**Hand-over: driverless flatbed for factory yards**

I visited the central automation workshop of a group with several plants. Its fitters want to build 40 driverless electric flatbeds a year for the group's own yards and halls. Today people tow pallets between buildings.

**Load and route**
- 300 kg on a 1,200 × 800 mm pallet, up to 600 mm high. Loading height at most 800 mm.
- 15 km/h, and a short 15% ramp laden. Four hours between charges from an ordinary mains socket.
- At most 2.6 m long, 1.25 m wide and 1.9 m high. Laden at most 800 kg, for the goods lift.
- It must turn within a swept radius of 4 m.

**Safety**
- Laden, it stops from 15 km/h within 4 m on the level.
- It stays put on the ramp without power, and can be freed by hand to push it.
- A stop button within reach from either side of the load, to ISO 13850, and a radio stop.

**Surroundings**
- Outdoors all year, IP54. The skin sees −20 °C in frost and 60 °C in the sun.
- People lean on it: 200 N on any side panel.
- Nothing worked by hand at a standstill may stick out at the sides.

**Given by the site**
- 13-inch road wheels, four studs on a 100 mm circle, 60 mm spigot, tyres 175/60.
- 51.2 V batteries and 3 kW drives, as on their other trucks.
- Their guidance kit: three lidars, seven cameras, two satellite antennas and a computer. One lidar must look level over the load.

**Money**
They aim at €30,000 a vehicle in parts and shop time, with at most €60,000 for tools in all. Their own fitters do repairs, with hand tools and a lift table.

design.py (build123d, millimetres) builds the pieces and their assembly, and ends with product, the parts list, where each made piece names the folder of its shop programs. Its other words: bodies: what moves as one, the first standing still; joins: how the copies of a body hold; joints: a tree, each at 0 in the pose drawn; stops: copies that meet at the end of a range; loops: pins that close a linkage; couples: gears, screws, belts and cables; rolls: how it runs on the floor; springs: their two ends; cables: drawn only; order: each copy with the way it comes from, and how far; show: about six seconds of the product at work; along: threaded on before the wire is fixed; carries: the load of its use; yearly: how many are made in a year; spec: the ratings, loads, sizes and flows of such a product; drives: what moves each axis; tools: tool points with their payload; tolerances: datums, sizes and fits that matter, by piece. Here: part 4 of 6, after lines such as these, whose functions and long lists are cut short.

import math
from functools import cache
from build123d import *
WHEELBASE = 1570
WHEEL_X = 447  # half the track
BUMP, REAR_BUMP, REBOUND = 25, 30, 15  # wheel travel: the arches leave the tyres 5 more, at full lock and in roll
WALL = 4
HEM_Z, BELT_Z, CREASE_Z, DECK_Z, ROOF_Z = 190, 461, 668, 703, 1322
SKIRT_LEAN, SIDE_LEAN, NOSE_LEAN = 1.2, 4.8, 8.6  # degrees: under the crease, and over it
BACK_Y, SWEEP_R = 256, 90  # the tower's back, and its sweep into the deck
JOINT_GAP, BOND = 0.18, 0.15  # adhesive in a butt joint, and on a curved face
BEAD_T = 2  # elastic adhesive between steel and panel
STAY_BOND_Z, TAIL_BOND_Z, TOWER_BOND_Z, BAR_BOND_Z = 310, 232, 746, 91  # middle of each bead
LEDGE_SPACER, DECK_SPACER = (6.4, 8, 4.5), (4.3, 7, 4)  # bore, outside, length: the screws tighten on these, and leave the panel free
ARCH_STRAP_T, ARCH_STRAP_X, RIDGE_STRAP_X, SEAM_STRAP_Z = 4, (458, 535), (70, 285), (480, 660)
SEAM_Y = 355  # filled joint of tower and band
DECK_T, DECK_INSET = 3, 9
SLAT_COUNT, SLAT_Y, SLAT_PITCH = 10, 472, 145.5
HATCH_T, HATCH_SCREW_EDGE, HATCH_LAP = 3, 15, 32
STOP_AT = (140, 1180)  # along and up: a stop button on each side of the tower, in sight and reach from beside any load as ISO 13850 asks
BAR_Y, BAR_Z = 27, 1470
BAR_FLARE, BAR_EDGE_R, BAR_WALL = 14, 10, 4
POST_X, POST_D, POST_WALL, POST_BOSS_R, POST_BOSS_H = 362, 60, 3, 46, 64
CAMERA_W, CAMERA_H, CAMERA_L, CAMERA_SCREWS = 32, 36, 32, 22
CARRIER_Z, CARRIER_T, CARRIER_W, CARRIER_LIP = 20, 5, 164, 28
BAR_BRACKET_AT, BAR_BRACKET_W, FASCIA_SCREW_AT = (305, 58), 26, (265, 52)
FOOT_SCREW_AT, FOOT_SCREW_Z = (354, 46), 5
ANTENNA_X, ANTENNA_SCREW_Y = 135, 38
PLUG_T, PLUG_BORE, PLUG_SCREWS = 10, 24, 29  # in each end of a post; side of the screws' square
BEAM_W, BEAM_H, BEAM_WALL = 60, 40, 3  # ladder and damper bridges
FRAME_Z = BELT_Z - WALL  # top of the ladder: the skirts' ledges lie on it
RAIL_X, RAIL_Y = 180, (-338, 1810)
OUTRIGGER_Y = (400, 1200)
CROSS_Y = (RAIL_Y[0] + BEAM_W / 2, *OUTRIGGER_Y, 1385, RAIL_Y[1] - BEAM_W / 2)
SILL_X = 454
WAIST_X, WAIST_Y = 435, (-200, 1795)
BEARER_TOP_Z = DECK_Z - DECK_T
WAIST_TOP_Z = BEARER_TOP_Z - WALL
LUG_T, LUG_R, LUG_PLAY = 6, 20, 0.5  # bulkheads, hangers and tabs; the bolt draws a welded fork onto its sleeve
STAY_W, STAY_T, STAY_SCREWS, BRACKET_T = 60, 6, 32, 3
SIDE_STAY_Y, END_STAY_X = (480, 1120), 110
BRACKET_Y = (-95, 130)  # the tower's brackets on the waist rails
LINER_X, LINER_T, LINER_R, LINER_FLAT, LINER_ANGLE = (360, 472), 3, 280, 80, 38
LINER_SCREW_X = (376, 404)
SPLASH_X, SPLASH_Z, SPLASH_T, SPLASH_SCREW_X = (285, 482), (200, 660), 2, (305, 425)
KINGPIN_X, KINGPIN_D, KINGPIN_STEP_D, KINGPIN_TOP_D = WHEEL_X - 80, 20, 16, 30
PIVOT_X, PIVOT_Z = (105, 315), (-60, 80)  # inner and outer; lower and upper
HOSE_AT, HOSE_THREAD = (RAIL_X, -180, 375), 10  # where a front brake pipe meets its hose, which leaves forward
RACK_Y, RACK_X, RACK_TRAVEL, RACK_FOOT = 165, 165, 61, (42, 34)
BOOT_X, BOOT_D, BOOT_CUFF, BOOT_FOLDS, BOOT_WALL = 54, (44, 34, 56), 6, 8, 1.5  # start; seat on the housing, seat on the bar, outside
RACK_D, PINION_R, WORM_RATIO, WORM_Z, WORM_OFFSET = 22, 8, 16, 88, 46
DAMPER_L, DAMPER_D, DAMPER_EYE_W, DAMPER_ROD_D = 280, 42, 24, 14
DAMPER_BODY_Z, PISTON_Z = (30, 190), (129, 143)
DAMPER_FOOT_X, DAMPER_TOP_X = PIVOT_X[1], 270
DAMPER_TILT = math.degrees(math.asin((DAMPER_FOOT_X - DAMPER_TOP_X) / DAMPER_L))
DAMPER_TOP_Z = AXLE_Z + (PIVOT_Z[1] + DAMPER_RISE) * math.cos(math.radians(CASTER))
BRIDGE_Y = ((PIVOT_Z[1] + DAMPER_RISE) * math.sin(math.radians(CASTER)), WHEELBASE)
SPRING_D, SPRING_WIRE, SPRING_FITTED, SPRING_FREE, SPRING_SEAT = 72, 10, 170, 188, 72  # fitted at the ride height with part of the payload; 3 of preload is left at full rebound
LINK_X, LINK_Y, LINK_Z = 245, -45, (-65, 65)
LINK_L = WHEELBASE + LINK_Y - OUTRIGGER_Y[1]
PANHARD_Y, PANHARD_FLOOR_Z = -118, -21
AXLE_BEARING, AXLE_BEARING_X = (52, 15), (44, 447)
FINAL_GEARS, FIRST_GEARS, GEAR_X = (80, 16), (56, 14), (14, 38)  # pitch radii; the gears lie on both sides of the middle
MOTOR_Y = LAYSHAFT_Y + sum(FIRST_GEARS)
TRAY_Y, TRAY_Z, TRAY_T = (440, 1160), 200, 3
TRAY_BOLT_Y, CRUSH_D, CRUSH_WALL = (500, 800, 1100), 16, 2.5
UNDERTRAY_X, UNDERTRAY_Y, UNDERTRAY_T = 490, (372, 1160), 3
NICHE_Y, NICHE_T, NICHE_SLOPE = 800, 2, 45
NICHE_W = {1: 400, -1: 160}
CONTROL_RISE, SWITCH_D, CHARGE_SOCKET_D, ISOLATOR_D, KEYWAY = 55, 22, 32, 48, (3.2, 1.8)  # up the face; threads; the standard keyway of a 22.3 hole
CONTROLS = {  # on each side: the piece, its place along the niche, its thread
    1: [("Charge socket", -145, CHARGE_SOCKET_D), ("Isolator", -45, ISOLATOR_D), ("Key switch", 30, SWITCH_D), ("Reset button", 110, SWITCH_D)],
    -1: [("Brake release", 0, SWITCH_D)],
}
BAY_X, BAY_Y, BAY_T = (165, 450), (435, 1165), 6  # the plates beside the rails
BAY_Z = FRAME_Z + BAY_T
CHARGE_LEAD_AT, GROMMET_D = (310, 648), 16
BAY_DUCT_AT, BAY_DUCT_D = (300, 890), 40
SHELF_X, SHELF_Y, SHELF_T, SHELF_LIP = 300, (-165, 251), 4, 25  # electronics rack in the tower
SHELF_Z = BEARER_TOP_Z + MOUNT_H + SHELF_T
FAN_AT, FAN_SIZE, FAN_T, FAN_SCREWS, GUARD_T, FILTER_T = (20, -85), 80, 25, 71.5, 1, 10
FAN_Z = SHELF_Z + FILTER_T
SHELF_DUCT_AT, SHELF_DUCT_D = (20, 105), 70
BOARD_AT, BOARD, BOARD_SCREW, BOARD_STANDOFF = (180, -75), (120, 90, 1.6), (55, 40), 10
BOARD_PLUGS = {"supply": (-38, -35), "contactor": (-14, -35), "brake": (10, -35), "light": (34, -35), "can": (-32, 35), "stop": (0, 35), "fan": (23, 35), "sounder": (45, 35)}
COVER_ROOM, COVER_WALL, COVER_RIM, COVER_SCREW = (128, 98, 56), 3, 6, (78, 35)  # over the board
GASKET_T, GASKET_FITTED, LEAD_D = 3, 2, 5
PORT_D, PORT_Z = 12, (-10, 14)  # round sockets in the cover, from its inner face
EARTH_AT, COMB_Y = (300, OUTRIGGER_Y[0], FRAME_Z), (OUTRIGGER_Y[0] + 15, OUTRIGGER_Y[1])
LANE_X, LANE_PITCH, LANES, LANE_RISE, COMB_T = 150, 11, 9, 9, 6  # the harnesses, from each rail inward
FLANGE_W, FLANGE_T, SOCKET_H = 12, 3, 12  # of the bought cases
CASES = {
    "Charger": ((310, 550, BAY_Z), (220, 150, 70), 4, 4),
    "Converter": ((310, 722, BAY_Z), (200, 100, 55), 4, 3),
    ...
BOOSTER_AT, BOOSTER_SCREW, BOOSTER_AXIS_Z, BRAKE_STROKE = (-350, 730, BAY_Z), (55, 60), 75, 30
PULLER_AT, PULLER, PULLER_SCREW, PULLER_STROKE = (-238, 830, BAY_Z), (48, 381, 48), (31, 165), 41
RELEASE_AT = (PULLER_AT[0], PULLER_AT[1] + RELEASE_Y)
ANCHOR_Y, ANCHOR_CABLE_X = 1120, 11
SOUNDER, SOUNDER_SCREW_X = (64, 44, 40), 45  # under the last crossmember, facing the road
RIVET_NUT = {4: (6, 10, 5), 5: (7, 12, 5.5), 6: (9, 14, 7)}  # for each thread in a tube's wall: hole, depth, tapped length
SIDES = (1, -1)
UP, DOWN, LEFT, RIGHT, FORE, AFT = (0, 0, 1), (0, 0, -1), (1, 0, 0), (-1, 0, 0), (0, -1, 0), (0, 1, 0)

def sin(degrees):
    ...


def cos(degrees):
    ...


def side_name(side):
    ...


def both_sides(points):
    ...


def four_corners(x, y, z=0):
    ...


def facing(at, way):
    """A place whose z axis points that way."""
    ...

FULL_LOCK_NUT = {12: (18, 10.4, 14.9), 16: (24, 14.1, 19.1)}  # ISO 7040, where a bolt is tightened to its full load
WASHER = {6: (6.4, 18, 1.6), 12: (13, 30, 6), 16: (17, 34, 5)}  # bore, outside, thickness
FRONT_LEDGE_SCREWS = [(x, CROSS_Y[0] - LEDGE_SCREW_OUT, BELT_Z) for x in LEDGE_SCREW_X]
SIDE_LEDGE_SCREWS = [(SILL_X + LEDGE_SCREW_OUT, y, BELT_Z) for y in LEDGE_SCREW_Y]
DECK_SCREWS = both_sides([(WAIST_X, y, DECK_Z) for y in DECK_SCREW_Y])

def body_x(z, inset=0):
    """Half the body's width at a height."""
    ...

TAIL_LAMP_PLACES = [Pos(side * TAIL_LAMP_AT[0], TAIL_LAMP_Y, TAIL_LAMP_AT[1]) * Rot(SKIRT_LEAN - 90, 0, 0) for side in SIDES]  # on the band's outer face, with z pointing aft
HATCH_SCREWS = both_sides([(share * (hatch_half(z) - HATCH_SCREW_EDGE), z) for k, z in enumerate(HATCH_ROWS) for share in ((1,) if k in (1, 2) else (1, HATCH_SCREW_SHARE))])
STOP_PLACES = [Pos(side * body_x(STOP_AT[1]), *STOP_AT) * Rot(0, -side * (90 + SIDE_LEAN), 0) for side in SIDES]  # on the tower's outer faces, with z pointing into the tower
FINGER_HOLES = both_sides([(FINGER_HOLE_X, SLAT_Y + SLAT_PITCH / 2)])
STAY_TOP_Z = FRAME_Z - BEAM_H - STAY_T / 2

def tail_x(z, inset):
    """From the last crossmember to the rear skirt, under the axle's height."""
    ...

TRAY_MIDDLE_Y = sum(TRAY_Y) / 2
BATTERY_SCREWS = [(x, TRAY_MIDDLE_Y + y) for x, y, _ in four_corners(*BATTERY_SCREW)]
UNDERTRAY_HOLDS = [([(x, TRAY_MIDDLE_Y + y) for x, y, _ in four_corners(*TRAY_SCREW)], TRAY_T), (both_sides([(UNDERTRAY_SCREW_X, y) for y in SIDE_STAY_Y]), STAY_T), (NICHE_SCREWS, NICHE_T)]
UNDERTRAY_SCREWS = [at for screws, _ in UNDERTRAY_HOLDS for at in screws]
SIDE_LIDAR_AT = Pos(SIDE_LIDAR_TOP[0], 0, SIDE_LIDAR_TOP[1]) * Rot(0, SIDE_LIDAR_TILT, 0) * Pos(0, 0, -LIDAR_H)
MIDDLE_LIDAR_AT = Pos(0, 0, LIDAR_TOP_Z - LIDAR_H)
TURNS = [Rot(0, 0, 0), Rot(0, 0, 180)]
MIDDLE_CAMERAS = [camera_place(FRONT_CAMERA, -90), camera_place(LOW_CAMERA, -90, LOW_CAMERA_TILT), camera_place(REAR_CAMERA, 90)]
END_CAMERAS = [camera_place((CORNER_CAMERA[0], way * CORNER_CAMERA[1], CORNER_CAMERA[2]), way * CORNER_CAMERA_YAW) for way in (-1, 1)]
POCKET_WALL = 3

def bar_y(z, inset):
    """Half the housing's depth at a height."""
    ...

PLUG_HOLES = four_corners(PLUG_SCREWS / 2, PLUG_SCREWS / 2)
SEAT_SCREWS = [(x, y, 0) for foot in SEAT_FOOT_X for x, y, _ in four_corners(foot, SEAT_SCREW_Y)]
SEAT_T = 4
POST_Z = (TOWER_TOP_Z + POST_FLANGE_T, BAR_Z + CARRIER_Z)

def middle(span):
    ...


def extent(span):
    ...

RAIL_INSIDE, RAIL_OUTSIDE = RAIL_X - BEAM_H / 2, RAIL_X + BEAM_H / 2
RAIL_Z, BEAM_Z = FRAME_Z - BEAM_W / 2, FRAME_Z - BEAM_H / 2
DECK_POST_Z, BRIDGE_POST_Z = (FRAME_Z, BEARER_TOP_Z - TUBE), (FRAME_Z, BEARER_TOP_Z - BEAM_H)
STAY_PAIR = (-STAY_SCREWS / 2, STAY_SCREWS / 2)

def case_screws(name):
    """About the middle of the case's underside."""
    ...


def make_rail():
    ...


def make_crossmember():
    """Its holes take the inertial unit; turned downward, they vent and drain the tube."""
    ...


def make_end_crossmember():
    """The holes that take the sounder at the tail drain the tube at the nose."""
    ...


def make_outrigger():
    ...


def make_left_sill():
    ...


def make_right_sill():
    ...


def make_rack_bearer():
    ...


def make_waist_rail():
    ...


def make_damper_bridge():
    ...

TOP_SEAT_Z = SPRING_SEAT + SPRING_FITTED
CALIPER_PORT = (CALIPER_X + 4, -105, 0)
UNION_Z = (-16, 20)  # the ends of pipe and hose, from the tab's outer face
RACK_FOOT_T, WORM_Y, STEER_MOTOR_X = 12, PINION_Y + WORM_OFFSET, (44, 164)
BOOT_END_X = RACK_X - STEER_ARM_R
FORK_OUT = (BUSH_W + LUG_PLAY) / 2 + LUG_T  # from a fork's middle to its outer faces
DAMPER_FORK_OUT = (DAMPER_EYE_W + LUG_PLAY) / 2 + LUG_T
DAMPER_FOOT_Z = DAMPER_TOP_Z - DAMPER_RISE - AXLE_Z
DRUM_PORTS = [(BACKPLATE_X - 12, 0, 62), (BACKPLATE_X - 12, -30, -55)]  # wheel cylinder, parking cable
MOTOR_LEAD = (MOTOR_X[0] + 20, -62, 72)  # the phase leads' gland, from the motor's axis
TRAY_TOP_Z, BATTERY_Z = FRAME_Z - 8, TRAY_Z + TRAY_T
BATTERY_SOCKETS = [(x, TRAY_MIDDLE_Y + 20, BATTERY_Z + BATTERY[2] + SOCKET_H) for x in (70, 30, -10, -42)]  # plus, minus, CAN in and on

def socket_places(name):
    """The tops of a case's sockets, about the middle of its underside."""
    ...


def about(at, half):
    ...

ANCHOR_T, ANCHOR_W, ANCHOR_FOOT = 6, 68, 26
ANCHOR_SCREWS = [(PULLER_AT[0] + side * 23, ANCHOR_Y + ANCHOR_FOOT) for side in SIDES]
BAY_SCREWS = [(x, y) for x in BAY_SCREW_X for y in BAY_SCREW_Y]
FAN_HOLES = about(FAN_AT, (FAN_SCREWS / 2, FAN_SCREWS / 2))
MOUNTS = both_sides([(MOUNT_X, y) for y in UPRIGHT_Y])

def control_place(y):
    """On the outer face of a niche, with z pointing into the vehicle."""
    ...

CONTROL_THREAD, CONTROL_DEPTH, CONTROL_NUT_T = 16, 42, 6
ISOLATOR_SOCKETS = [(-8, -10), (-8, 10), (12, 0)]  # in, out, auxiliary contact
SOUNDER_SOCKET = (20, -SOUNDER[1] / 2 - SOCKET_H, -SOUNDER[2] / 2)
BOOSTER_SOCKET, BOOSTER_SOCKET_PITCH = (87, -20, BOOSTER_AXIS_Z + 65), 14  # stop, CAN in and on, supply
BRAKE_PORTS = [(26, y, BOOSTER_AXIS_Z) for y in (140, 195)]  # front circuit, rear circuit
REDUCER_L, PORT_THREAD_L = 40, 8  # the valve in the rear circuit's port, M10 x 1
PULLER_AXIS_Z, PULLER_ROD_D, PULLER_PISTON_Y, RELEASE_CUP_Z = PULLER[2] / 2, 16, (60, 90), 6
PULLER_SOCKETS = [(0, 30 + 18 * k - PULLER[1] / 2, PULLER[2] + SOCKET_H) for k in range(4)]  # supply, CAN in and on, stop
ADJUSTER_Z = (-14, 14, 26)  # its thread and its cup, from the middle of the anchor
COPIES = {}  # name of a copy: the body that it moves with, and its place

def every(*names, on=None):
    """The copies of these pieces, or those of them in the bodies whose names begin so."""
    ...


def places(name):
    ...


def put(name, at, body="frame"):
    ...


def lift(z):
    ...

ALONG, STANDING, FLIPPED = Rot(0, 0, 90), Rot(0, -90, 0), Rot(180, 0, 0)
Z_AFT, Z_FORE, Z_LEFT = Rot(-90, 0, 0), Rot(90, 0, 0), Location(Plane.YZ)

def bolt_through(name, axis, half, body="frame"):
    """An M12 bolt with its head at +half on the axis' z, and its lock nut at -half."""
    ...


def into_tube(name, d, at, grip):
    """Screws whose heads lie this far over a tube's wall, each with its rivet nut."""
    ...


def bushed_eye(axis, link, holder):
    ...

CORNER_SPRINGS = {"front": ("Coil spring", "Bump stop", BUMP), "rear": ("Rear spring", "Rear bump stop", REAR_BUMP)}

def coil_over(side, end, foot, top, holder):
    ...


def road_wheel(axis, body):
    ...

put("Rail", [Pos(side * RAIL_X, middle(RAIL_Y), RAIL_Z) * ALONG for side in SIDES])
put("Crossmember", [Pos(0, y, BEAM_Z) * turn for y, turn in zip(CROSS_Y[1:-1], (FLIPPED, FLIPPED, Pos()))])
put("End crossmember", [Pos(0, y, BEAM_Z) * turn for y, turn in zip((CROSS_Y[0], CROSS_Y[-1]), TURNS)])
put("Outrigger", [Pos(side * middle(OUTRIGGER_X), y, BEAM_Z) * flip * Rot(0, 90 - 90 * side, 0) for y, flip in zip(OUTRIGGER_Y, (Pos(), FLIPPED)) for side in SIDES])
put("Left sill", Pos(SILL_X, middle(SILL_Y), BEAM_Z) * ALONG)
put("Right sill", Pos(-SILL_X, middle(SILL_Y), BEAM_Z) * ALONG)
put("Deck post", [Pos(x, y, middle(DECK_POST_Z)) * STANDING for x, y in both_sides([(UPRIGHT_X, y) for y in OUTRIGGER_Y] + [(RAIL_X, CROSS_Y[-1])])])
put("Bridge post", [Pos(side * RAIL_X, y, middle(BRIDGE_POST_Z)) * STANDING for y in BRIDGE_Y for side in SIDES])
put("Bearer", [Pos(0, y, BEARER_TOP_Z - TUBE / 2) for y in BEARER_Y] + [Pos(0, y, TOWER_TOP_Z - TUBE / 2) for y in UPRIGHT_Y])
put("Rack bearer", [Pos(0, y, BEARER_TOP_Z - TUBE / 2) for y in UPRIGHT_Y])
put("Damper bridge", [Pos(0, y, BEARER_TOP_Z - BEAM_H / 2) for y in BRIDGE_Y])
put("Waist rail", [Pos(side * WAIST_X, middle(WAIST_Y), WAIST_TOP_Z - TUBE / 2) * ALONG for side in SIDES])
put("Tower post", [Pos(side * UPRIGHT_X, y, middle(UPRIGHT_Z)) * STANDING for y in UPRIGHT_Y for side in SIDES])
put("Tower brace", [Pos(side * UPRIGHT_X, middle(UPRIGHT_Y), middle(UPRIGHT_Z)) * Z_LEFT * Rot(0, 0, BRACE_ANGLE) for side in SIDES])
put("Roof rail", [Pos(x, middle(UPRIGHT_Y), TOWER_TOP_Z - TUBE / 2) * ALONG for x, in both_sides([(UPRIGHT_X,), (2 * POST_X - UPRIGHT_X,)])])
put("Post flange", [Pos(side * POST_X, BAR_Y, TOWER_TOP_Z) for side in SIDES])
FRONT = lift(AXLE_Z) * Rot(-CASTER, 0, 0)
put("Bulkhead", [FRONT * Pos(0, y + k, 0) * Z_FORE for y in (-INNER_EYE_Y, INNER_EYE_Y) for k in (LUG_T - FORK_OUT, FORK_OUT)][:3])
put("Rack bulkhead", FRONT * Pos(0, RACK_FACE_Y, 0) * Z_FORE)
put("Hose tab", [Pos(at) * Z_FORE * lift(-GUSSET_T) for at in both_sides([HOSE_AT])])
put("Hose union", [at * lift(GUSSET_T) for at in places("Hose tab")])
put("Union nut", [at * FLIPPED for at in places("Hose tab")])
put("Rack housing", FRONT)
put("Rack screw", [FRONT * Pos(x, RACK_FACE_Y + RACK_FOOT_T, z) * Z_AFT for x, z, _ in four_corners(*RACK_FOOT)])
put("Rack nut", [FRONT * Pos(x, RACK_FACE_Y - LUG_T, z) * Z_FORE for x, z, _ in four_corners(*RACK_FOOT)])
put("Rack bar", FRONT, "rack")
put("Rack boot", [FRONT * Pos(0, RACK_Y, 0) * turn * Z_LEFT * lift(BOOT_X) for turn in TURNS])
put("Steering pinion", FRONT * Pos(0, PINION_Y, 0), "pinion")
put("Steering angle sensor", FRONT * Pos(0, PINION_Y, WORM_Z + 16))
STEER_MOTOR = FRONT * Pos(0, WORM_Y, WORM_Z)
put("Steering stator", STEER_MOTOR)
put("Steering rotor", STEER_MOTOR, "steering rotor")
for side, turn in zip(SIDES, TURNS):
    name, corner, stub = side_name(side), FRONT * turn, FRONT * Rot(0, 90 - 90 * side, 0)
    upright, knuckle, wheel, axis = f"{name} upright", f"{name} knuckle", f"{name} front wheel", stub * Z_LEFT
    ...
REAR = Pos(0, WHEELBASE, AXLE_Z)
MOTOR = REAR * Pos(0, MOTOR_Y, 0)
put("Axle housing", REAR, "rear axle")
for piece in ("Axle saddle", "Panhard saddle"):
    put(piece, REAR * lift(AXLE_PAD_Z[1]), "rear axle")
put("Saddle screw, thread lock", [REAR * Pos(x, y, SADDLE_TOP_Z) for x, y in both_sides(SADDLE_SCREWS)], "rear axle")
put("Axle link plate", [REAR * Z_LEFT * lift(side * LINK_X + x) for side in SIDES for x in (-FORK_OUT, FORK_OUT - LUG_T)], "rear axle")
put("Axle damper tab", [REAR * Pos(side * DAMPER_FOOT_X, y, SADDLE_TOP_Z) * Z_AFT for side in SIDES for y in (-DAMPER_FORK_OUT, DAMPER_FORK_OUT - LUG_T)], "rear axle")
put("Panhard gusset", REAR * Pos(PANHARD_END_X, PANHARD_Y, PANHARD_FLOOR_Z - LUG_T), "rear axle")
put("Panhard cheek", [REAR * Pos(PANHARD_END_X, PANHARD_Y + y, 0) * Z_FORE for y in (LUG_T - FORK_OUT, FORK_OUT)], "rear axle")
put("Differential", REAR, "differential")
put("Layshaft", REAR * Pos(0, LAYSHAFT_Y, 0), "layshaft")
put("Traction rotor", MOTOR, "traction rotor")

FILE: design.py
for piece in ("Traction stator", "Motor brake", "Motor encoder"):
    put(piece, MOTOR, "rear axle")
LINKS = {f"{side_name(side)} {level} link": REAR * Pos(side * LINK_X, LINK_Y - LINK_L, z) * ALONG * Rot(90 + 90 * side, 0, 0) for side in SIDES for level, z in zip(("lower", "upper"), LINK_Z)}
LINKS["panhard rod"] = REAR * Pos(RAIL_X, PANHARD_Y, 0) * TURNS[1]
for link, root in LINKS.items():
    put("Link tube", root, link)
    for x, holder in ((0, "frame"), (LINK_L, "rear axle")):
        bushed_eye(root * Pos(x, 0, 0) * Z_AFT, link, holder)
        bolt_through("Link bolt", root * Pos(x, 0, 0) * Z_AFT, FORK_OUT, holder)
put("Link hanger", [Pos(side * LINK_X + x, OUTRIGGER_Y[1], FRAME_Z - BEAM_H) * Z_LEFT for side in SIDES for x in (-FORK_OUT, FORK_OUT - LUG_T)])
put("Panhard hanger", [Pos(RAIL_X, WHEELBASE + PANHARD_Y + y, FRAME_Z - BEAM_W) * Z_FORE for y in (LUG_T - FORK_OUT, FORK_OUT)])
for side, turn in zip(SIDES, TURNS):
    name, axis = side_name(side), REAR * turn * Z_LEFT
    put("Axle bearing", [axis * lift(x) for x in AXLE_BEARING_X], "rear axle")
    for piece in ("Half shaft", "Brake drum"):
        put(piece, axis, f"{name} rear wheel")
    road_wheel(axis, f"{name} rear wheel")
    foot = REAR * turn * Pos(DAMPER_FOOT_X, 0, DAMPER_FOOT_Z)
    coil_over(name, "rear", foot * Rot(0, -DAMPER_TILT, 0), Pos(side * DAMPER_TOP_X, WHEELBASE, DAMPER_TOP_Z), "rear axle")
    bolt_through("Damper bolt", Pos(foot.position) * Z_AFT, DAMPER_FORK_OUT, "rear axle")

# ---- Battery, electrics and brake actuators
put("Battery tray", Pos(0, TRAY_MIDDLE_Y, 0))
put("Battery", Pos(0, TRAY_MIDDLE_Y, BATTERY_Z))
put("Battery screw, thread lock", [Pos(x, y, TRAY_Z) * FLIPPED for x, y in BATTERY_SCREWS])
put("Tray bolt", [facing((side * RAIL_OUTSIDE, y, RAIL_Z), (side, 0, 0)) for side in SIDES for y in TRAY_BOLT_Y])
put("Crush sleeve", places("Tray bolt"))
put("Tray nut", [facing((side * (RAIL_INSIDE - TRAY_T), y, RAIL_Z), (-side, 0, 0)) for side in SIDES for y in TRAY_BOLT_Y])
put("Power plate", lift(FRAME_Z))
put("Grommet", [Pos(*at, FRAME_Z) for at in (CHARGE_LEAD_AT, RELEASE_AT)])
put("Duct grommet", Pos(*BAY_DUCT_AT, FRAME_Z))
put("Brake plate", lift(FRAME_Z))
into_tube("Plate screw, thread lock", 5, [Pos(x, y, BAY_Z) for x, y in both_sides(BAY_SCREWS)], BAY_T)
put("Earth stud", Pos(EARTH_AT))
put("Earth lug", Pos(EARTH_AT) * lift(1))
put("Earth nut", Pos(EARTH_AT) * lift(2))
put("Harness comb", [Pos(side * (LANE_X - LANE_PITCH * (LANES - 1) / 2), y, FRAME_Z) for y in COMB_Y for side in SIDES])
for name, (at, *_) in CASES.items():
    put(name, Pos(at))
    heads = [Pos(at) * Pos(x, y, FLANGE_T) for x, y, _ in case_screws(name)]
    if at[2] == FRAME_Z:
        into_tube("Inertial screw, thread lock", 4, heads, FLANGE_T)
    else:
        put("Case screw, nylon patch", heads)
for piece in ("Booster housing", "Master cylinder"):
    put(piece, Pos(BOOSTER_AT))
put("Pressure valve", Pos(BOOSTER_AT) * facing(BRAKE_PORTS[1], LEFT))
put("Push rod", Pos(BOOSTER_AT), "push rod")
put("Booster screw, thread lock", [Pos(x, y, BAY_Z + 6) for x, y in about(BOOSTER_AT, BOOSTER_SCREW) + ANCHOR_SCREWS])
put("Puller housing", Pos(PULLER_AT))
put("Puller rod", Pos(PULLER_AT), "puller rod")
put("Cable anchor", Pos(PULLER_AT[0], ANCHOR_Y, BAY_Z) * ALONG)
put("Puller screw, thread lock", [Pos(x, y, BAY_Z + FLANGE_T) for x, y in about(PULLER_AT, PULLER_SCREW)])
put("Cable adjuster", [Pos(PULLER_AT[0] + side * ANCHOR_CABLE_X, ANCHOR_Y, BAY_Z + PULLER_AXIS_Z) * Z_AFT for side in SIDES])
put("Adjuster nut", [at * turn * lift(ANCHOR_T / 2) for turn in (Pos(), FLIPPED) for at in places("Cable adjuster")])
put("Sounder", Pos(0, CROSS_Y[-1], FRAME_Z - BEAM_H))
into_tube("Sounder screw, thread lock", 4, [places("Sounder")[0] * Pos(side * SOUNDER_SCREW_X, 0, -FLANGE_T) * FLIPPED for side in SIDES], FLANGE_T)
put("Rubber mount", [Pos(x, y, BEARER_TOP_Z) for x, y in MOUNTS])
put("Rivet nut M6", places("Rubber mount"))
put("Shelf", Pos(0, middle(SHELF_Y), SHELF_Z))
put("Shelf nut", [Pos(x, y, SHELF_Z) for x, y in MOUNTS])
FAN = Pos(*FAN_AT, FAN_Z + FAN_T) * FLIPPED  # it draws air up from below
put("Fan filter", Pos(*FAN_AT, SHELF_Z))
put("Fan frame", FAN)
put("Fan rotor", FAN, "fan")
put("Fan guard", Pos(*FAN_AT, FAN_Z + FAN_T))
put("Fan screw, nylon patch", [Pos(x, y, FAN_Z + FAN_T + GUARD_T) for x, y in FAN_HOLES])
put("Board standoff", [Pos(x, y, SHELF_Z) for x, y in about(BOARD_AT, BOARD_SCREW)])
put("Controller board", Pos(*BOARD_AT, SHELF_Z + BOARD_STANDOFF))
put("Board screw, nylon patch", [Pos(x, y, SHELF_Z + BOARD_STANDOFF + BOARD[2]) for x, y in about(BOARD_AT, BOARD_SCREW)])
for piece in ("Cover gasket", "Board cover"):
    put(piece, Pos(*BOARD_AT, SHELF_Z))
BOARD_SOCKETS = {f"Board socket, {port}": Pos(*BOARD_AT, SHELF_Z) * Pos(x, y, COVER_ROOM[2]) for port, (x, y) in BOARD_PLUGS.items()}
for piece, at in BOARD_SOCKETS.items():
    put(piece, at)
    put("Board socket nut", at * lift(COVER_WALL))
put("Cover screw, nylon patch", [Pos(x, y, SHELF_Z + GASKET_FITTED + COVER_WALL) for x, y in about(BOARD_AT, COVER_SCREW)])
put("Undertray", lift(TRAY_Z))
put("Undertray screw, nylon patch", [Pos(x, y, TRAY_Z - UNDERTRAY_T) * FLIPPED for x, y in UNDERTRAY_SCREWS])
put("Clinch nut", [Pos(x, y, TRAY_Z + sheet) for screws, sheet in UNDERTRAY_HOLDS for x, y in screws])
CONTROL_NUTS = {SWITCH_D: "Switch nut", CHARGE_SOCKET_D: "Socket nut", ISOLATOR_D: "Isolator nut"}
for side, turn, panel in zip(SIDES, TURNS, ("Control panel", "Release panel")):
    niche = Pos(0, NICHE_Y, 0) * turn
    put(panel, niche)
    put("Niche cheek", [niche * Pos(0, y, 0) * Z_FORE for y in (-NICHE_W[side] / 2, NICHE_W[side] / 2 + NICHE_T)])
    for piece, y, d in CONTROLS[side]:
        put(piece, niche * control_place(y))
        put(CONTROL_NUTS[d], niche * control_place(y) * lift(NICHE_T))

# ---- Body
put("Skirt stay", [Pos(side * SILL_X, y, 0) * turn for side, turn in zip(SIDES, TURNS) for y in SIDE_STAY_Y] + [Pos(side * END_STAY_X, CROSS_Y[0], 0) * Rot(0, 0, -90) for side in SIDES])
put("Tail stay", [Pos(side * END_STAY_X, CROSS_Y[-1], 0) * ALONG for side in SIDES])
into_tube("Stay screw, thread lock", 6, [at * Pos(0, y, STAY_TOP_Z - STAY_T / 2) * FLIPPED for at in places("Skirt stay") + places("Tail stay") for y in STAY_PAIR], STAY_T)
put("Tower bracket", [Pos(side * WAIST_X, y, WAIST_TOP_Z) * turn for side, turn in zip(SIDES, TURNS) for y in BRACKET_Y])
into_tube("Bracket screw, nylon patch", 5, [at * Pos(0, y, BRACKET_T) for at in places("Tower bracket") for y in STAY_PAIR], BRACKET_T)
ON_SKIRT = [at * Pos(body_x(STAY_BOND_Z, WALL) - SILL_X, 0, STAY_BOND_Z) * Rot(0, -SKIRT_LEAN, 0) for at in places("Skirt stay")]
put("Stay clip", [at * flip for at in ON_SKIRT[:4] for flip in (Pos(), FLIPPED)])
put("Stay bond", [at * Pos(-BEAD_T / 2, 0, 0) for at in ON_SKIRT[4:]])
put("Tail pocket", places("Tail stay"))
put("Bracket bond", [at * Pos(tail_x(TAIL_BOND_Z, WALL + BEAD_T / 2), 0, TAIL_BOND_Z) * Rot(0, -SKIRT_LEAN, 0) for at in places("Tail stay")])
put("Bracket bond", [at * Pos(body_x(TOWER_BOND_Z, WALL + BEAD_T / 2) - WAIST_X, 0, TOWER_BOND_Z - WAIST_TOP_Z) * Rot(0, -SIDE_LEAN, 0) for at in places("Tower bracket")])
put("Arch strap", [Pos(0, y, 0) * turn for turn in TURNS for y in (0, WHEELBASE)])
put("Seam strap", [Pos(0, SEAM_Y, 0) * turn * Pos(body_x(middle(SEAM_STRAP_Z), WALL), 0, middle(SEAM_STRAP_Z)) * Rot(0, -90 - SKIRT_LEAN, 0) for turn in TURNS])
for y, way in zip(OUTRIGGER_Y, (-1, 1)):
    put("Splash wall", [Pos(0, y + way * (BEAM_W + SPLASH_T) / 2, 0) * turn * Z_FORE * lift(-SPLASH_T / 2) for turn in TURNS])
    into_tube("Splash screw, nylon patch", 5, [facing((side * x, y + way * (BEAM_W / 2 + SPLASH_T), BEAM_Z), (0, way, 0)) for side in SIDES for x in SPLASH_SCREW_X], SPLASH_T)
put("Wheel liner", [Pos(0, y, BRIDGE_POST_Z[1]) * turn * Pos(middle(LINER_X), 0, 0) * ALONG for y in BRIDGE_Y for turn in TURNS])
into_tube("Liner screw, nylon patch", 5, [Pos(side * x, y, BRIDGE_POST_Z[1] - LINER_T) * FLIPPED for y in BRIDGE_Y for side in SIDES for x in LINER_SCREW_X], LINER_T)
for piece in ("Front skirt", "Rear skirt", "Tower shell", "Deck band", "Edging", "Back panel", "Light strip"):
    put(piece, Pos())
put("Side skirt", [Pos(), Pos(0, WHEELBASE, 0) * TURNS[1]])
put("Ledge spacer", [Pos(x, y, FRAME_Z) for x, y, _ in both_sides(SIDE_LEDGE_SCREWS)])
for screws, grip in ((FRONT_LEDGE_SCREWS, WALL), (both_sides(SIDE_LEDGE_SCREWS), LEDGE_SPACER[2])):
    put("Ledge washer", [Pos(x, y, FRAME_Z + grip) for x, y, _ in screws])
    into_tube("Ledge screw, nylon patch", 6, [Pos(x, y, FRAME_Z + grip + WASHER[6][2]) for x, y, _ in screws], grip + WASHER[6][2])
put("Post seal", [Pos(side * POST_X, BAR_Y, ROOF_Z - WALL) for side in SIDES])
put("Hatch", Pos(0, BACK_Y, 0))
put("Service stop button", STOP_PLACES)
put("Switch nut", [at * lift(WALL) for at in places("Service stop button")])
put("Tail lamp", [at * lift(BOND) for at in TAIL_LAMP_PLACES])
put("Hatch screw, nylon patch", [Pos(x, BACK_Y + HATCH_T, z) * Z_AFT for x, z in HATCH_SCREWS])
put("Clinch nut", [Pos(x, BACK_Y - DECK_T, z) * Z_FORE for x, z in HATCH_SCREWS])
put("Deck spacer", [Pos(x, y, WAIST_TOP_Z) for x, y, _ in DECK_SCREWS])
put("Deck plate", lift(DECK_Z))
into_tube("Deck screw, nylon patch", 4, [Pos(at) for at in DECK_SCREWS], DECK_Z - WAIST_TOP_Z)
put("Slat", [Pos(0, SLAT_Y + k * SLAT_PITCH, DECK_Z) for k in range(SLAT_COUNT - 1)])
put("Sweep slat", Pos(0, BACK_Y + SWEEP_R, DECK_Z + SWEEP_R))
put("Deck plug", [Pos(x, y, BEARER_TOP_Z) for x, y in FINGER_HOLES])
put("Tail slat", Pos(0, SLAT_Y + (SLAT_COUNT - 1) * SLAT_PITCH, DECK_Z))

# ---- Mast and sensor bar
BAR = Pos(0, BAR_Y, BAR_Z)
CARRIER_TOP = BAR * lift(CARRIER_Z + CARRIER_T)
put("Post", [Pos(side * POST_X, BAR_Y, POST_Z[0]) for side in SIDES])
put("Post plug", [at * lift(z) for at in places("Post") for z in (0, extent(POST_Z) - PLUG_T)])
put("Post screw, thread lock", [at * Pos(x, y, 0) * FLIPPED for at in places("Post flange") for x, y, _ in PLUG_HOLES])
put("Sensor carrier", BAR * lift(CARRIER_Z))
put("Carrier screw, thread lock", [CARRIER_TOP * Pos(side * POST_X + x, y, 0) for side in SIDES for x, y, _ in PLUG_HOLES])
put("Middle seat", BAR)
put("Side seat", [BAR * turn for turn in TURNS])
put("Seat screw, thread lock", [CARRIER_TOP * Pos(x, y, SEAT_T) for x, y, _ in SEAT_SCREWS])
put("Antenna", [CARRIER_TOP * turn * Pos(ANTENNA_X, 0, 0) for turn in TURNS])
put("Antenna screw, nylon patch", [CARRIER_TOP * Pos(x, y, FLANGE_T) for x, y, _ in four_corners(ANTENNA_X, ANTENNA_SCREW_Y)])
put("Bar front", BAR)
put("Bar back", BAR * TURNS[1])
put("Front pod", BAR)
put("Back pod", BAR)
for piece in ("Bar foot", "Ridge strap", "Left pod", "Right pod"):
    put(piece, [BAR * turn for turn in TURNS])
put("Bar bracket", [BAR * turn * Pos(side * BAR_BRACKET_AT[0], 0, 0) * Rot(0, 0, -90) for turn in TURNS for side in SIDES])
put("Bar bond", [at * Pos(bar_y(BAR_BOND_Z, BAR_WALL + BEAD_T / 2), 0, BAR_BOND_Z) * Rot(0, BAR_FLARE, 0) for at in places("Bar bracket")])
put("Foot screw, nylon patch", [BAR * Pos(at) * FLIPPED for at in four_corners(*FOOT_SCREW_AT, FOOT_SCREW_Z)])
put("Bar screw, nylon patch", [at * Pos(BAR_BRACKET_AT[1], 0, CARRIER_Z) * FLIPPED for at in places("Bar bracket")])
put("Clinch nut", [at * lift(-CARRIER_T - BRACKET_T) * FLIPPED for at in places("Bar screw, nylon patch")])
put("Camera", [BAR * at for at in MIDDLE_CAMERAS] + [BAR * turn * at for turn in TURNS for at in END_CAMERAS])
put("Camera screw, nylon patch", [at * Pos(way * CAMERA_SCREWS / 2, 0, -CAMERA_L - POCKET_WALL) * FLIPPED for at in places("Camera") for way in SIDES])
for piece in ("Lidar", "Lidar cap"):
    put(piece, [BAR * MIDDLE_LIDAR_AT] + [BAR * turn * SIDE_LIDAR_AT for turn in TURNS])
put("Lidar screw, nylon patch", [at * lift(-SEAT_T) * FLIPPED for at in places("Lidar")])
put("Fascia standoff", [BAR * Pos(x, y, CARRIER_Z) * FLIPPED for x, y, _ in four_corners(*FASCIA_SCREW_AT)])
put("Bar fascia", BAR)
put("Fascia screw, nylon patch", [BAR * Pos(at) * FLIPPED for at in four_corners(*FASCIA_SCREW_AT)])


# ================================================================ Product

STEEL, SHEET_ALUMINIUM = "mild steel S235", "aluminium 5052-H32"
TUBE_STEEL = "structural steel S355"  # the one stock of light tube, which carries the payload
GREY_BLUE, CHARCOAL, FRAME_BLACK = "#6f929c paint", "#45464e paint", "#1e1f22 paint"
BUSH = "sealed ball joint bush 12 x 25 x 40, with a collar"
DAMPER = "threaded-body damper, 280 eye to eye, stroke up to 45, with ball eyes and bump stop"
WHEEL_BEARING = "sealed double-row angular contact ball bearing 25 x 52 x 37"
RACK = "electric steering rack, stroke 122, with worm gearbox 16:1, brushless motor 12 V 350 W, CAN driver and two-channel absolute encoder, IP67"
TIE_ROD = "adjustable tie rod with two sealed ball joints M10"
TRANSAXLE = "transaxle with gearbox 20:1, differential, mounting pads, drum brakes 180 and permanent-magnet motor 48 V 3 kW 3000 rpm with encoder, thermistor and spring brake 32 N m, 12 V 26 W, with latching hand release"
WHEEL = "alloy wheel 5.5J x 13, 4 x 100, with tubeless tyre 175/60 R13"
BOOSTER = "electric brake booster actuator 12 V 40 A with position encoder, tandem master cylinder 26 mm, pressure sensor and hard-wired stop input, IP65"
PULLER_UNIT = "parking brake linear actuator 12 V 60 W, stroke 41, self-locking, with CAN driver, position encoder, hard-wired stop input and emergency release by cable, IP66"
FAN_UNIT = "axial fan 80 x 80 x 25, 12 V, 64 m3/h, IP55"
LIDAR = "lidar, 16 beams, 360 degrees, Ethernet, 12 V 8 W, IP67"
ADHESIVE = "elastic polyurethane adhesive, bead"


def made(folder, material, finish):
    return {"folder": folder, "material": material, "finish": finish}


def bought(name, material, finish, grams, *threads, **more):
    return {"bought": name, "material": material, "finish": finish, "grams": grams, **({"threads": list(threads)} if threads else {}), **more}


def plated(name, finish="zinc steel"):
    return {"bought": name, "finish": finish}


def thread(male, d, pitch, start, end):
    return {"male": male, "d": d, "pitch": pitch, "from": list(start), "to": list(end)}


def full_lock_nut(d, pitch, grams):
    return bought(f"nylon-insert lock nut, full height, ISO 7040 M{d}, class 10", "steel", "zinc steel", grams, thread(False, d, pitch, (0, 0, 0), (0, 0, FULL_LOCK_NUT[d][1])))


def control_thread(male, d):
    return thread(male, d, 1.5, (0, 0, NICHE_T * male), (0, 0, CONTROL_THREAD if male else CONTROL_NUT_T))


def standoff_threads(d, pitch, length, stud):
    return thread(True, d, pitch, (0, 0, 0), (0, 0, -stud)), thread(False, d, pitch, (0, 0, length), (0, 0, length / 4))


def rivet_nut_thread(d, pitch):
    _, depth, tapped = RIVET_NUT[d]
    return thread(False, d, pitch, (0, 0, tapped - depth), (0, 0, -depth))


def point(at, *local):
    return [round(v, 3) for v in (at * Pos(*local)).position]


def way_of(at, local=UP):
    return [round(v, 5) + 0.0 for v in (at * Pos(local)).position - at.position]


def place_of(copy):
    return COPIES[copy][1]


def nearest(copy, others, count=1):
    return sorted(others, key=lambda other: (place_of(other).position - place_of(copy).position).length)[:count]


def tube_round(nut):
    """The tube whose wall a rivet nut is set in."""
    tubes = {"Rail": make_rail, "Crossmember": make_crossmember, "End crossmember": make_end_crossmember, "Left sill": make_left_sill, "Right sill": make_right_sill,
             "Outrigger": make_outrigger, "Rack bearer": make_rack_bearer, "Damper bridge": make_damper_bridge, "Waist rail": make_waist_rail}
    inside = place_of(nut) * lift(-5)
    return next(copy for name, make in tubes.items() for copy in every(name) if within(make(), (place_of(copy).inverse() * inside).position))


def within(piece, at):
    return all(abs(v) < size / 2 for v, size in zip(at, piece.bounding_box(optimal=False).size))


def joins(how, copies, others, count=1):
    """Each of the copies with the nearest of the others in its body."""
    return [[copy, other, how] for copy in copies for other in nearest(copy, [o for o in others if COPIES[o][0] == COPIES[copy][0]], count)]


DECK_BEARERS, ROOF_BEARERS = every("Bearer")[:-2], every("Bearer")[-2:]
SKIRTS = every("Front skirt", "Side skirt", "Rear skirt")
BONDED_PANELS = [SKIRTS[k] for k in (0, 0, 3, 3)] + every("Tower shell") * 4
SADDLES = {saddle: (every("Axle link plate")[k : k + 2], every("Axle damper tab")[k : k + 2]) for saddle, k in zip(every("Axle saddle", "Panhard saddle"), (0, 2))}
CAMERAS = every("Camera")
RIVET_NUTS = every("Rivet nut M4", "Rivet nut M5", "Rivet nut M6")
TRAY_NUTS, STAY_NUTS, NICHE_NUTS, HATCH_NUTS, BAR_NUTS = (every("Clinch nut")[a:b] for a, b in ((0, 4), (4, 8), (8, 12), (12, -4), (-4, None)))
NICHES = {panel: (every("Niche cheek")[k : k + 2], NICHE_NUTS[k : k + 2], sill) for panel, k, sill in zip(every("Control panel", "Release panel"), (0, 2), every("Left sill", "Right sill"))}
NUT_OF = dict(zip(every("Bar bracket"), BAR_NUTS)) | {stay: nearest(stay, STAY_NUTS)[0] for stay in every("Skirt stay")[:4]}
BOND_OF = dict(zip(every("Bar bracket"), every("Bar bond")))
BAR_HALVES = {  # each shell with its pods, the cameras in them, and its brackets
    "Bar front-1": ({"Front pod-1": CAMERAS[:2], "Left pod-1": [CAMERAS[3]], "Right pod-1": [CAMERAS[6]]}, every("Bar bracket")[:2]),
    "Bar back-1": ({"Back pod-1": [CAMERAS[2]], "Left pod-2": [CAMERAS[5]], "Right pod-2": [CAMERAS[4]]}, every("Bar bracket")[2:]),
}
JOINS = [
    # MIG welds
    *joins("weld", every("Crossmember", "End crossmember", "Bulkhead", "Rack bulkhead"), every("Rail"), 2),
    *joins("weld", every("Outrigger", "Bridge post", "Panhard hanger", "Crush sleeve", "Hose tab") + every("Deck post")[4:], every("Rail")),
    *joins("weld", every("Left sill", "Right sill"), every("Outrigger"), 2),
    *joins("weld", every("Link hanger") + every("Deck post")[:4], every("Outrigger")),
    *joins("weld", every("Deck post"), DECK_BEARERS),
    *joins("weld", every("Bridge post", "Damper tab"), every("Damper bridge")),
    *joins("weld", DECK_BEARERS + every("Rack bearer", "Damper bridge"), every("Waist rail"), 2),
    *joins("weld", every("Tower post"), every("Rack bearer") + ROOF_BEARERS, 2),
    *joins("weld", every("Tower brace"), every("Tower post"), 2),
    *joins("weld", every("Roof rail"), ROOF_BEARERS, 2),
    *joins("weld", every("Post flange"), every("Roof rail"), 2),
    *joins("weld", every("Link eye"), every("Wishbone leg", "Link tube")),
    *joins("weld", every("Wishbone leg"), every("Wishbone gusset")),
    *joins("weld", every("Post plug"), every("Post")),
    *[[copy, saddle, "weld"] for saddle, (plates, tabs) in SADDLES.items() for copy in plates + tabs],
    *joins("weld", every("Panhard cheek"), every("Panhard saddle", "Panhard gusset"), 2),
    *joins("weld", every("Panhard gusset"), every("Axle link plate")),
    *joins("weld", every("Earth stud"), every("Outrigger")),

    *[[panel, copy, "weld"] for panel, (cheeks, _, sill) in NICHES.items() for copy in (*cheeks, sill)],
    # Pressed and set
    *joins("press", every("Bush shell"), every("Link eye")),
    *joins("press", every("Kingpin bush"), every("Knuckle")),
    *joins("press", every("Pivot insert"), every("Upright")),
    *joins("press", every("Caliper dowel"), every("Spindle")),
    *joins("press", every("Wheel stud", "Hub bearing outer ring"), every("Hub")),
    *joins("snap", every("Hub circlip"), every("Hub")),
    *[[nut, tube_round(nut), "crimp"] for nut in RIVET_NUTS],
    *joins("press", TRAY_NUTS, every("Battery tray")),
    *joins("press", HATCH_NUTS, every("Back panel")),
    *[[nut, panel, "press"] for panel, (_, nuts, _) in NICHES.items() for nut in nuts],
    *[[nut, sheet, "press"] for sheet, nut in NUT_OF.items()],
    # Bonds
    *joins("glue", every("Harness comb"), every("Crossmember")[:2]),
    *[[bead, copy, "glue"] for bead, holder, panel in zip(every("Stay bond", "Bracket bond"), every("Skirt stay")[4:] + every("Tail pocket", "Tower bracket"), BONDED_PANELS) for copy in (holder, panel)],
    *[[clip, SKIRTS[1 + k // 4], "glue"] for k, clip in enumerate(every("Stay clip"))],
    *[[strap, SKIRTS[k], "glue"] for strap, pair in zip(every("Arch strap"), ((1, 0), (1, 3), (2, 0), (2, 3))) for k in pair],
    *joins("glue", every("Seam strap"), every("Tower shell", "Deck band"), 2),
    *joins("glue", every("Side skirt"), every("Front skirt", "Rear skirt"), 2),
    *joins("glue", every("Deck band", "Post seal", "Light strip"), every("Tower shell")),
    *joins("glue", every("Tail lamp"), every("Deck band")),
    *joins("glue", every("Edging"), every("Tower shell", "Deck band"), 2),
    *joins("glue", every("Tower post")[2:] + [ROOF_BEARERS[1], DECK_BEARERS[0]], every("Back panel")),
    *joins("glue", every("Slat", "Tail slat"), every("Deck plate")),
    *joins("glue", every("Sweep slat"), every("Back panel")),
    *[[copy, shell, "glue"] for shell, (pods, brackets) in BAR_HALVES.items() for copy in [*pods, *map(BOND_OF.get, brackets)]],
    *[[bead, bracket, "glue"] for bracket, bead in BOND_OF.items()],
    *joins("glue", every("Ridge strap"), every("Bar back")),
]


def joint(name, kind, on, moves, at, axis=UP, span=None, **more):
    return {"name": name, "type": kind, "on": on, "moves": moves, "at": point(at), "axis": way_of(at, axis), **({"range": span} if span else {}), **more}


def loop(first, second, at, axis=None):
    return {"between": [first, second], "at": point(at), **({"axis": way_of(at, axis)} if axis else {"type": "ball"})}


JOINTS = [
    joint("steering", "slide", "frame", "rack", FRONT * Pos(0, RACK_Y, 0), LEFT, [-RACK_TRAVEL, RACK_TRAVEL]),
    joint("steering pinion", "hinge", "frame", "pinion", place_of("Steering pinion-1")),
    joint("steering rotor", "hinge", "frame", "steering rotor", STEER_MOTOR, LEFT),
    joint("service brake", "slide", "frame", "push rod", Pos(BOOSTER_AT) * lift(BOOSTER_AXIS_Z), AFT, [0, BRAKE_STROKE]),
    joint("parking brake", "slide", "frame", "puller rod", Pos(PULLER_AT) * lift(PULLER_AXIS_Z), FORE, [0, PULLER_STROKE]),
    joint("fan", "hinge", "frame", "fan", FAN),
]
LOOPS = []
SPRINGS = [{"copy": boot, "from": ["frame", point(place_of(boot))], "to": ["rack", point(place_of(boot), 0, 0, BOOT_END_X - BOOT_X)]} for boot in every("Rack boot")]  # the bellows stretch with the bar
STOPS = [{"joint": "steering", "at": side * RACK_TRAVEL, "between": ["Rack bar-1", "Rack housing-1"]} for side in SIDES] + [
    {"joint": "service brake", "at": 0, "between": ["Push rod-1", "Booster housing-1"]},
    {"joint": "service brake", "at": BRAKE_STROKE, "between": ["Push rod-1", "Master cylinder-1"]},
    *[{"joint": "parking brake", "at": at, "between": ["Puller rod-1", "Puller housing-1"]} for at in (0, PULLER_STROKE)],
]
# The links, wishbones and ball joints are given no range of their own: the stops of dampers and rack bound them
for link, root in LINKS.items():
    JOINTS.append(joint(link, "ball", "frame", link, root, LEFT))
    if link == "left lower link":
        JOINTS.append(joint("rear axle", "ball", link, "rear axle", root * Pos(LINK_L, 0, 0), LEFT))
    else:
        LOOPS.append(loop(link, "rear axle", root * Pos(LINK_L, 0, 0)))
JOINTS += [joint(name, "hinge", "rear axle", *COPIES[copy], LEFT) for name, copy in (("traction", "Differential-1"), ("layshaft", "Layshaft-1"), ("traction rotor", "Traction rotor-1"))]
for side, turn in zip(SIDES, TURNS):
    name, corner = side_name(side), FRONT * turn
    lower, upper, upright, knuckle, tie_rod = (f"{name} {part}" for part in ("lower wishbone", "upper wishbone", "upright", "knuckle", "tie rod"))
    inner, outer = ([corner * Pos(x, 0, z) for z in PIVOT_Z] for x in PIVOT_X)
    balls = [place_of(f"Ball stud-{k - side}") for k in (2, 3)]
    JOINTS += [
        joint(lower, "hinge", "frame", lower, inner[0], FORE),
        joint(upper, "hinge", "frame", upper, inner[1], FORE),
        joint(upright, "hinge", upper, upright, outer[1], FORE),
        joint(f"{name} kingpin", "hinge", upright, knuckle, corner * Pos(KINGPIN_X, 0, 0)),
        joint(tie_rod, "ball", "rack", tie_rod, balls[0]),
        joint(f"{name} front wheel", "hinge", knuckle, f"{name} front wheel", FRONT * Pos(side * WHEEL_X, 0, 0), LEFT),
        joint(f"{name} rear wheel", "hinge", "rear axle", f"{name} rear wheel", REAR * Pos(side * WHEEL_X, 0, 0), LEFT),
    ]
    LOOPS += [loop(lower, upright, outer[0], FORE), loop(tie_rod, knuckle, balls[1])]
    for end, holder in (("front", upright), ("rear", "rear axle")):
        damper, travel = f"{name} {end} damper", f"{name} {end} suspension"
        *pieces, bump = CORNER_SPRINGS[end]
        body, piston, spring, buffer = (every(piece, on=damper)[0] for piece in ("Damper body", "Damper rod", *pieces))
        foot = place_of(body)
        JOINTS.append(joint(damper, "hinge", holder, damper, foot, AFT) if end == "front" else joint(damper, "ball", holder, damper, foot))
        JOINTS.append(joint(travel, "slide", damper, f"{damper} rod", foot * lift(PISTON_Z[0]), DOWN, [-REBOUND, bump]))
        LOOPS.append(loop(f"{damper} rod", "frame", foot * lift(DAMPER_L)))
        STOPS += [{"joint": travel, "at": -REBOUND, "between": [piston, body]}, {"joint": travel, "at": bump, "between": [buffer, body]}]
        SPRINGS.append({"copy": spring, "from": [damper, point(foot, 0, 0, SPRING_SEAT)], "to": [f"{damper} rod", point(foot, 0, 0, TOP_SEAT_Z)]})

FINAL_RATIO, FIRST_RATIO = FINAL_GEARS[0] / FINAL_GEARS[1], FIRST_GEARS[0] / FIRST_GEARS[1]
COUPLES = [
    {"follows": "steering pinion", "drive": "steering", "ratio": math.degrees(1 / PINION_R), "between": ["Steering pinion-1", "Rack bar-1"], "unit": True},
    {"follows": "steering rotor", "drive": "steering pinion", "ratio": WORM_RATIO, "between": ["Steering rotor-1", "Steering pinion-1"], "unit": True},
    *[{"follows": COPIES[shaft][0], "drive": "traction", "ratio": 1, "between": [shaft, "Differential-1"], "unit": True} for shaft in every("Half shaft")],  # in a bend the differential lets them differ
    {"follows": "layshaft", "drive": "traction", "ratio": -FINAL_RATIO, "between": ["Layshaft-1", "Differential-1"], "unit": True},
    {"follows": "traction rotor", "drive": "layshaft", "ratio": -FIRST_RATIO, "between": ["Traction rotor-1", "Layshaft-1"], "unit": True},
]
# In a bend the controller holds the side acceleration to 2 m/s2, which is 8 km/h at full lock
DRIVES = [  # the fan is only switched on and off, and is left out
    {"joint": "traction", "by": ["Traction stator-1", "Traction rotor-1"], "rated": 180, "peak": 480, "speed": 900, "brake": True},
    {"joint": "steering", "by": ["Steering stator-1", "Steering rotor-1"], "rated": 2000, "peak": 3500, "speed": 60},
    {"joint": "service brake", "by": ["Booster housing-1", "Push rod-1"], "rated": 1500, "peak": 2000, "speed": 100},
    {"joint": "parking brake", "by": ["Puller housing-1", "Puller rod-1"], "rated": 1000, "peak": 1300, "speed": 25, "brake": True},
]

def lead(d, finish, *corners, sleeve=0):
    """A cable through these corners, each rounded; a corner is a point on the frame, or (body, point)."""
    bodies, points = zip(*[(c[0], Vector(c[1])) if isinstance(tuple(c)[0], str) else ("frame", Vector(c)) for c in (tuple(c) for c in corners)])
    runs, through = [b - a for a, b in zip(points, points[1:])], []
    for k, run in enumerate(runs):
        for end, sign in ((k, 1), (k + 1, -1)):
            cut = 0 if end in (0, len(runs)) else min(6 * (sleeve or d), *[runs[j].length * (0.9 if j in (0, len(runs) - 1) else 0.49) for j in (end - 1, end)])
            through.append([bodies[end], [round(v, 1) for v in points[end] + run.normalized() * sign * cut], [round(v, 3) + 0.0 for v in run.normalized()]])
    return {"d": d, "finish": finish, "through": through}


def socket(name, k=0):
    if name in BOARD_PLUGS:
        return tuple(Vector(*BOARD_AT, SHELF_Z + COVER_ROOM[2] + PORT_Z[1]) + Vector(BOARD_PLUGS[name]))
    return tuple(Vector(CASES[name][0]) + Vector(socket_places(name)[k]))


def level(at, z):
    return at[0], at[1], z


def hop(start, end, z):
    """Up from one socket, across at a height, and down into another."""
    return [start, level(start, z), level(end, z), end]


LANE_Z = FRAME_Z + LANE_RISE


def lane(k):
    return math.copysign(LANE_X - LANE_PITCH * (abs(k) - 1), k)


def to_lane(start, z, k):
    return hop(start, (lane(k), start[1], LANE_Z), z)


def down_the_duct(start, z, angle, k):
    duct = SHELF_DUCT_AT[0] + 24 * cos(angle), SHELF_DUCT_AT[1] + 24 * sin(angle), 0
    return hop(start, duct, z)[:3] + to_lane(duct, 600 - 9 * abs(k), k)[1:]


def on_axle(*points):
    return [("rear axle", point(REAR, *at)) for at in points]


def to_axle(k, x, y, z):
    """Along a lane, across, and down in a loop that leaves the axle its travel."""
    return [(lane(k), WHEELBASE + y, LANE_Z), *[(x, WHEELBASE + y, LANE_Z)] * (x != lane(k)), *on_axle((x, y, z))]


def from_bar(side, k, corners, end, z):
    """From a sensor down a post to the rack."""
    x, y = side * POST_X + 7 * cos(52 * k), BAR_Y + 7 * sin(52 * k)
    return [*[point(BAR, *at) for at in corners], (x, y, BAR_Z + 52), (x, y, z), level(end, z), end]


def behind(at, *depths, x=0):
    return [tuple((at * Pos(x, 0, -depth)).position) for depth in depths]


def along_bar(side, y, z):
    """Over the antenna and through the window in the side lidar's seat."""
    return [(side * 200, y, z), (side * 325, y, z)]


def brake_line(port, k):
    start = point(place_of("Pressure valve-1"), 0, 0, REDUCER_L) if port else point(Pos(BOOSTER_AT), *BRAKE_PORTS[port])
    return [start, (lane(k), *start[1:]), (lane(k), start[1], LANE_Z)]


def parking_cable(side):
    """From the adjuster's cup to the drum."""
    x, z = PULLER_AT[0] + side * ANCHOR_CABLE_X, BAY_Z + PULLER_AXIS_Z
    return [(x, ANCHOR_Y + ADJUSTER_Z[1] + 2, z), (x, 1250, z), (side * 295, 1300 if side > 0 else 1330, z), (side * 295, 1400, 250),
            *on_axle((side * 295, *DRUM_PORTS[1][1:]), (side * DRUM_PORTS[1][0], *DRUM_PORTS[1][1:]))]


POWER, BLACK, GREY, BLUE, HOSE = "orange plastic", "black rubber", "grey plastic", "blue plastic", "stainless steel"
BOOSTER_PLUGS = [point(Pos(BOOSTER_AT) * Pos(BOOSTER_SOCKET), 0, (k - 1.5) * BOOSTER_SOCKET_PITCH, 0) for k in range(4)]
PULLER_PLUGS = [point(Pos(PULLER_AT), *at) for at in PULLER_SOCKETS]
STEERING_PLUG = [point(STEER_MOTOR, STEER_MOTOR_X[1] - 24, y, 0) for y in (105, 52)]
RED, YELLOW = "red plastic", "yellow plastic"


def to_steering(k, x):
    return [(lane(k), STEERING_PLUG[0][1], LANE_Z), (x, STEERING_PLUG[0][1], LANE_Z), *[(x, y, z) for _, y, z in STEERING_PLUG]]


def from_booster(plug, k):
    x, y, z = BOOSTER_PLUGS[plug]
    return [(x, y, z), (lane(k), y, z), (lane(k), y, LANE_Z)]


def in_bay_duct(angle):
    return BAY_DUCT_AT[0] + 10 * cos(angle), BAY_DUCT_AT[1] + 10 * sin(angle), FRAME_Z


def from_control(copy, hole, z, plug=None):
    """From the back of a control to under a hole in the plate above it; the lead goes on upward from there."""
    x, y, depth = (0, 0, CONTROL_DEPTH) if plug is None else (*ISOLATOR_SOCKETS[plug], CONTROL_DEPTH + SOCKET_H)
    return [point(place_of(copy), x, y, depth), point(place_of(copy), x, y, depth + 60), level(hole, z)]


def through_bay(copy, angle, z, end, over, plug=None):
    return from_control(copy, in_bay_duct(angle), z, plug) + hop(in_bay_duct(angle), end, over)[1:]


def from_relay(socket_number, angle, k):
    return down_the_duct(socket("Safety relay", socket_number), 846 + 7 * socket_number, angle, k)

def to_stop_button(copy, socket_number):
    """Up the tower, and in a bow to the button in its side."""
    back, bend = (point(place_of(copy), 0, 0, CONTROL_DEPTH + run) for run in (0, 90))
    return [*hop(socket("Safety relay", socket_number), bend, STOP_AT[1] - 120), back]


def to_sounder(k):
    x, y, z = point(place_of("Sounder-1"), *SOUNDER_SOCKET)
    return [(lane(k), y - 35, LANE_Z), (x, y - 35, LANE_Z), (x, y - 35, z), (x, y, z)]


def to_tail_lamp(lamp, k):
    """Up from its lane, over the last crossmember and into the lamp from inside; its bends leave the band its growth."""
    (x, y, z), rise_y = point(place_of(lamp), 0, 0, -40), CROSS_Y[-1] - 90
    return [(lane(k), rise_y, LANE_Z), (lane(k), rise_y, z), (lane(k), y, z), (x, y, z), point(place_of(lamp))]


def front_pipe(union, k):
    """From its lane down before the foremost bulkhead, and into the union from behind."""
    end, (x, y, z) = (point(union, 0, 0, UNION_Z[0] - run) for run in (0, 28))
    return [(lane(k), y, LANE_Z), (lane(k), y, z), (x, y, z), end]


def front_hose(side):
    """450 long between union and caliper, which are 350 apart at full lock and rebound; it hangs in one free bow ahead of the wishbones, clear of tyre and spring."""
    loop = [(side * HOSE_AT[0], HOSE_AT[1] - run, HOSE_AT[2] - drop) for run, drop in ((UNION_Z[1], 0), (80, 0), (80, 120))]
    on_knuckle = [(KINGPIN_X, *CALIPER_PORT[1:]), CALIPER_PORT]
    return loop + [(f"{side_name(side)} knuckle", point(FRONT, side * x, y, z)) for x, y, z in on_knuckle]


# Supply rails
#   51.2 V, 80 A lasting and 200 A peak: battery, main fuse 200 A, isolator, plus bar, contactor with precharge, inverter, minus bar; 25 mm2.
#       Charger (30 A fuse) and converter (20 A fuse) hang on the two bars, each by a two-core lead; the charger's interlock blocks driving over CAN.
#   Mains, 6 A: inlet, charger with its own fuse; its earth goes on to the frame's stud. Both low rails are isolated from the frame.
#   12 V for the brakes, never switched: buffer battery (100 A fuse on its terminal), brake fuse box; two-core leads to booster 40 A and parking puller 15 A.
#       Both sleep once the vehicle is parked. They work from 9 V; with the pack lost, booster, steering and rack draw 82 A, and the battery gives 11.2 V.
#   12 V, 50 A: converter (60 A fuse) and buffer battery, battery guard, fuse box; their returns end on its minus bar.
#       When key switch or isolator is turned off, or the battery has been under 11.8 V for 60 s, the guard opens the stop circuit at once, and the rail 6 s later.
#       Two-core leads from the fuse box: steering 40 A through its relay, rack 25 A, inertial unit 2 A.
#   12 V in the rack, from its fuse block: computer, switch (which feeds the lidars), router, satellite receiver, controller board, safety relay, radio stop receiver.
#   5 V and 3.3 V, 0.1 A: on the controller board.
# What drives or reads what
#   Traction motor: inverter, three phase leads. Its encoder and thermistor: inverter, screened lead.
#   Motor brake, contactor coil, light strip with the tail lamps, fan, sounder: one low-side output each on the controller board. The sounder warns for 2 s before each start, and while reversing.
#   Steering motor with its angle sensor, brake booster with its pressure sensor, parking puller: their own drivers, on CAN.
#   CAN, in one line: controller board, computer, steering, booster, puller, inertial unit, inverter, battery, charger. Board and charger each end it with 120 ohm.
#   Lidars: Ethernet switch. Cameras: computer, coaxial. Antennas: satellite receiver, coaxial.
#   Stop: the radio stop, the two stop buttons on the tower, the guard and the board's heartbeat hold the safety relay; the reset button or the radio sets it again.
#       At once it takes the inverter's torque off and opens the booster's stop input, which brakes all four wheels for 6 s without CAN or computer; the steering stays alive.
#       Laden, the vehicle stands after 1.5 s, and after 2.5 s down a 15 % ramp.
#       After 3 s the delayed contacts open the puller's stop input, drop the steering relay, and cut the feed of contactor coil and motor brake, so that this closes.
CABLES = [
    # 51.2 V
    lead(9, POWER, *hop(BATTERY_SOCKETS[0], socket("Main fuse", 0), 556)),
    lead(9, POWER, *hop(BATTERY_SOCKETS[1], socket("Main fuse", 1), 572)),
    lead(9, POWER, *through_bay("Isolator-1", 210, 385, socket("Main fuse", 5), 556, plug=0)),
    lead(9, POWER, *through_bay("Isolator-1", 270, 365, socket("Main fuse", 6), 556, plug=1)),
    lead(9, POWER, *hop(socket("Main fuse", 7), socket("Contactor", 0), 586)),
    lead(9, POWER, *hop(socket("Contactor", 2), socket("Inverter", 8), 588)),
    lead(9, POWER, *hop(socket("Main fuse", 4), socket("Inverter", 7), 600)),
    *[lead(9, POWER, *to_lane(socket("Inverter", k), 584 + 11 * k, k + 1), *to_axle(k + 1, MOTOR_LEAD[0] + 22 - 15 * k, 28 + 11 * k, MOTOR_LEAD[2]),
           *on_axle((MOTOR_LEAD[0] + 22 - 15 * k, MOTOR_Y + MOTOR_LEAD[1], MOTOR_LEAD[2]))) for k in range(3)],
    lead(7, POWER, *hop(socket("Main fuse", 3), socket("Converter", 2), 570)),
    lead(8, POWER, *hop(socket("Main fuse", 2), socket("Charger", 3), 596)),
    lead(8, BLACK, *from_control("Charge socket-1", CHARGE_LEAD_AT, 380), *hop(CHARGE_LEAD_AT, socket("Charger", 2), 584)[1:]),
    lead(4, "#8fb81e plastic", *hop(socket("Charger", 1), point(Pos(EARTH_AT), 0, 50, 4), 575)[:3], point(Pos(EARTH_AT), 0, 50, 20), point(Pos(EARTH_AT), 0, 22, 4)),
    # 12 V
    lead(7, RED, *hop(socket("Converter", 0), socket("Battery guard", 5), 626)),
    lead(7, BLACK, *hop(socket("Converter", 1), socket("Fuse box", 3), 636)),
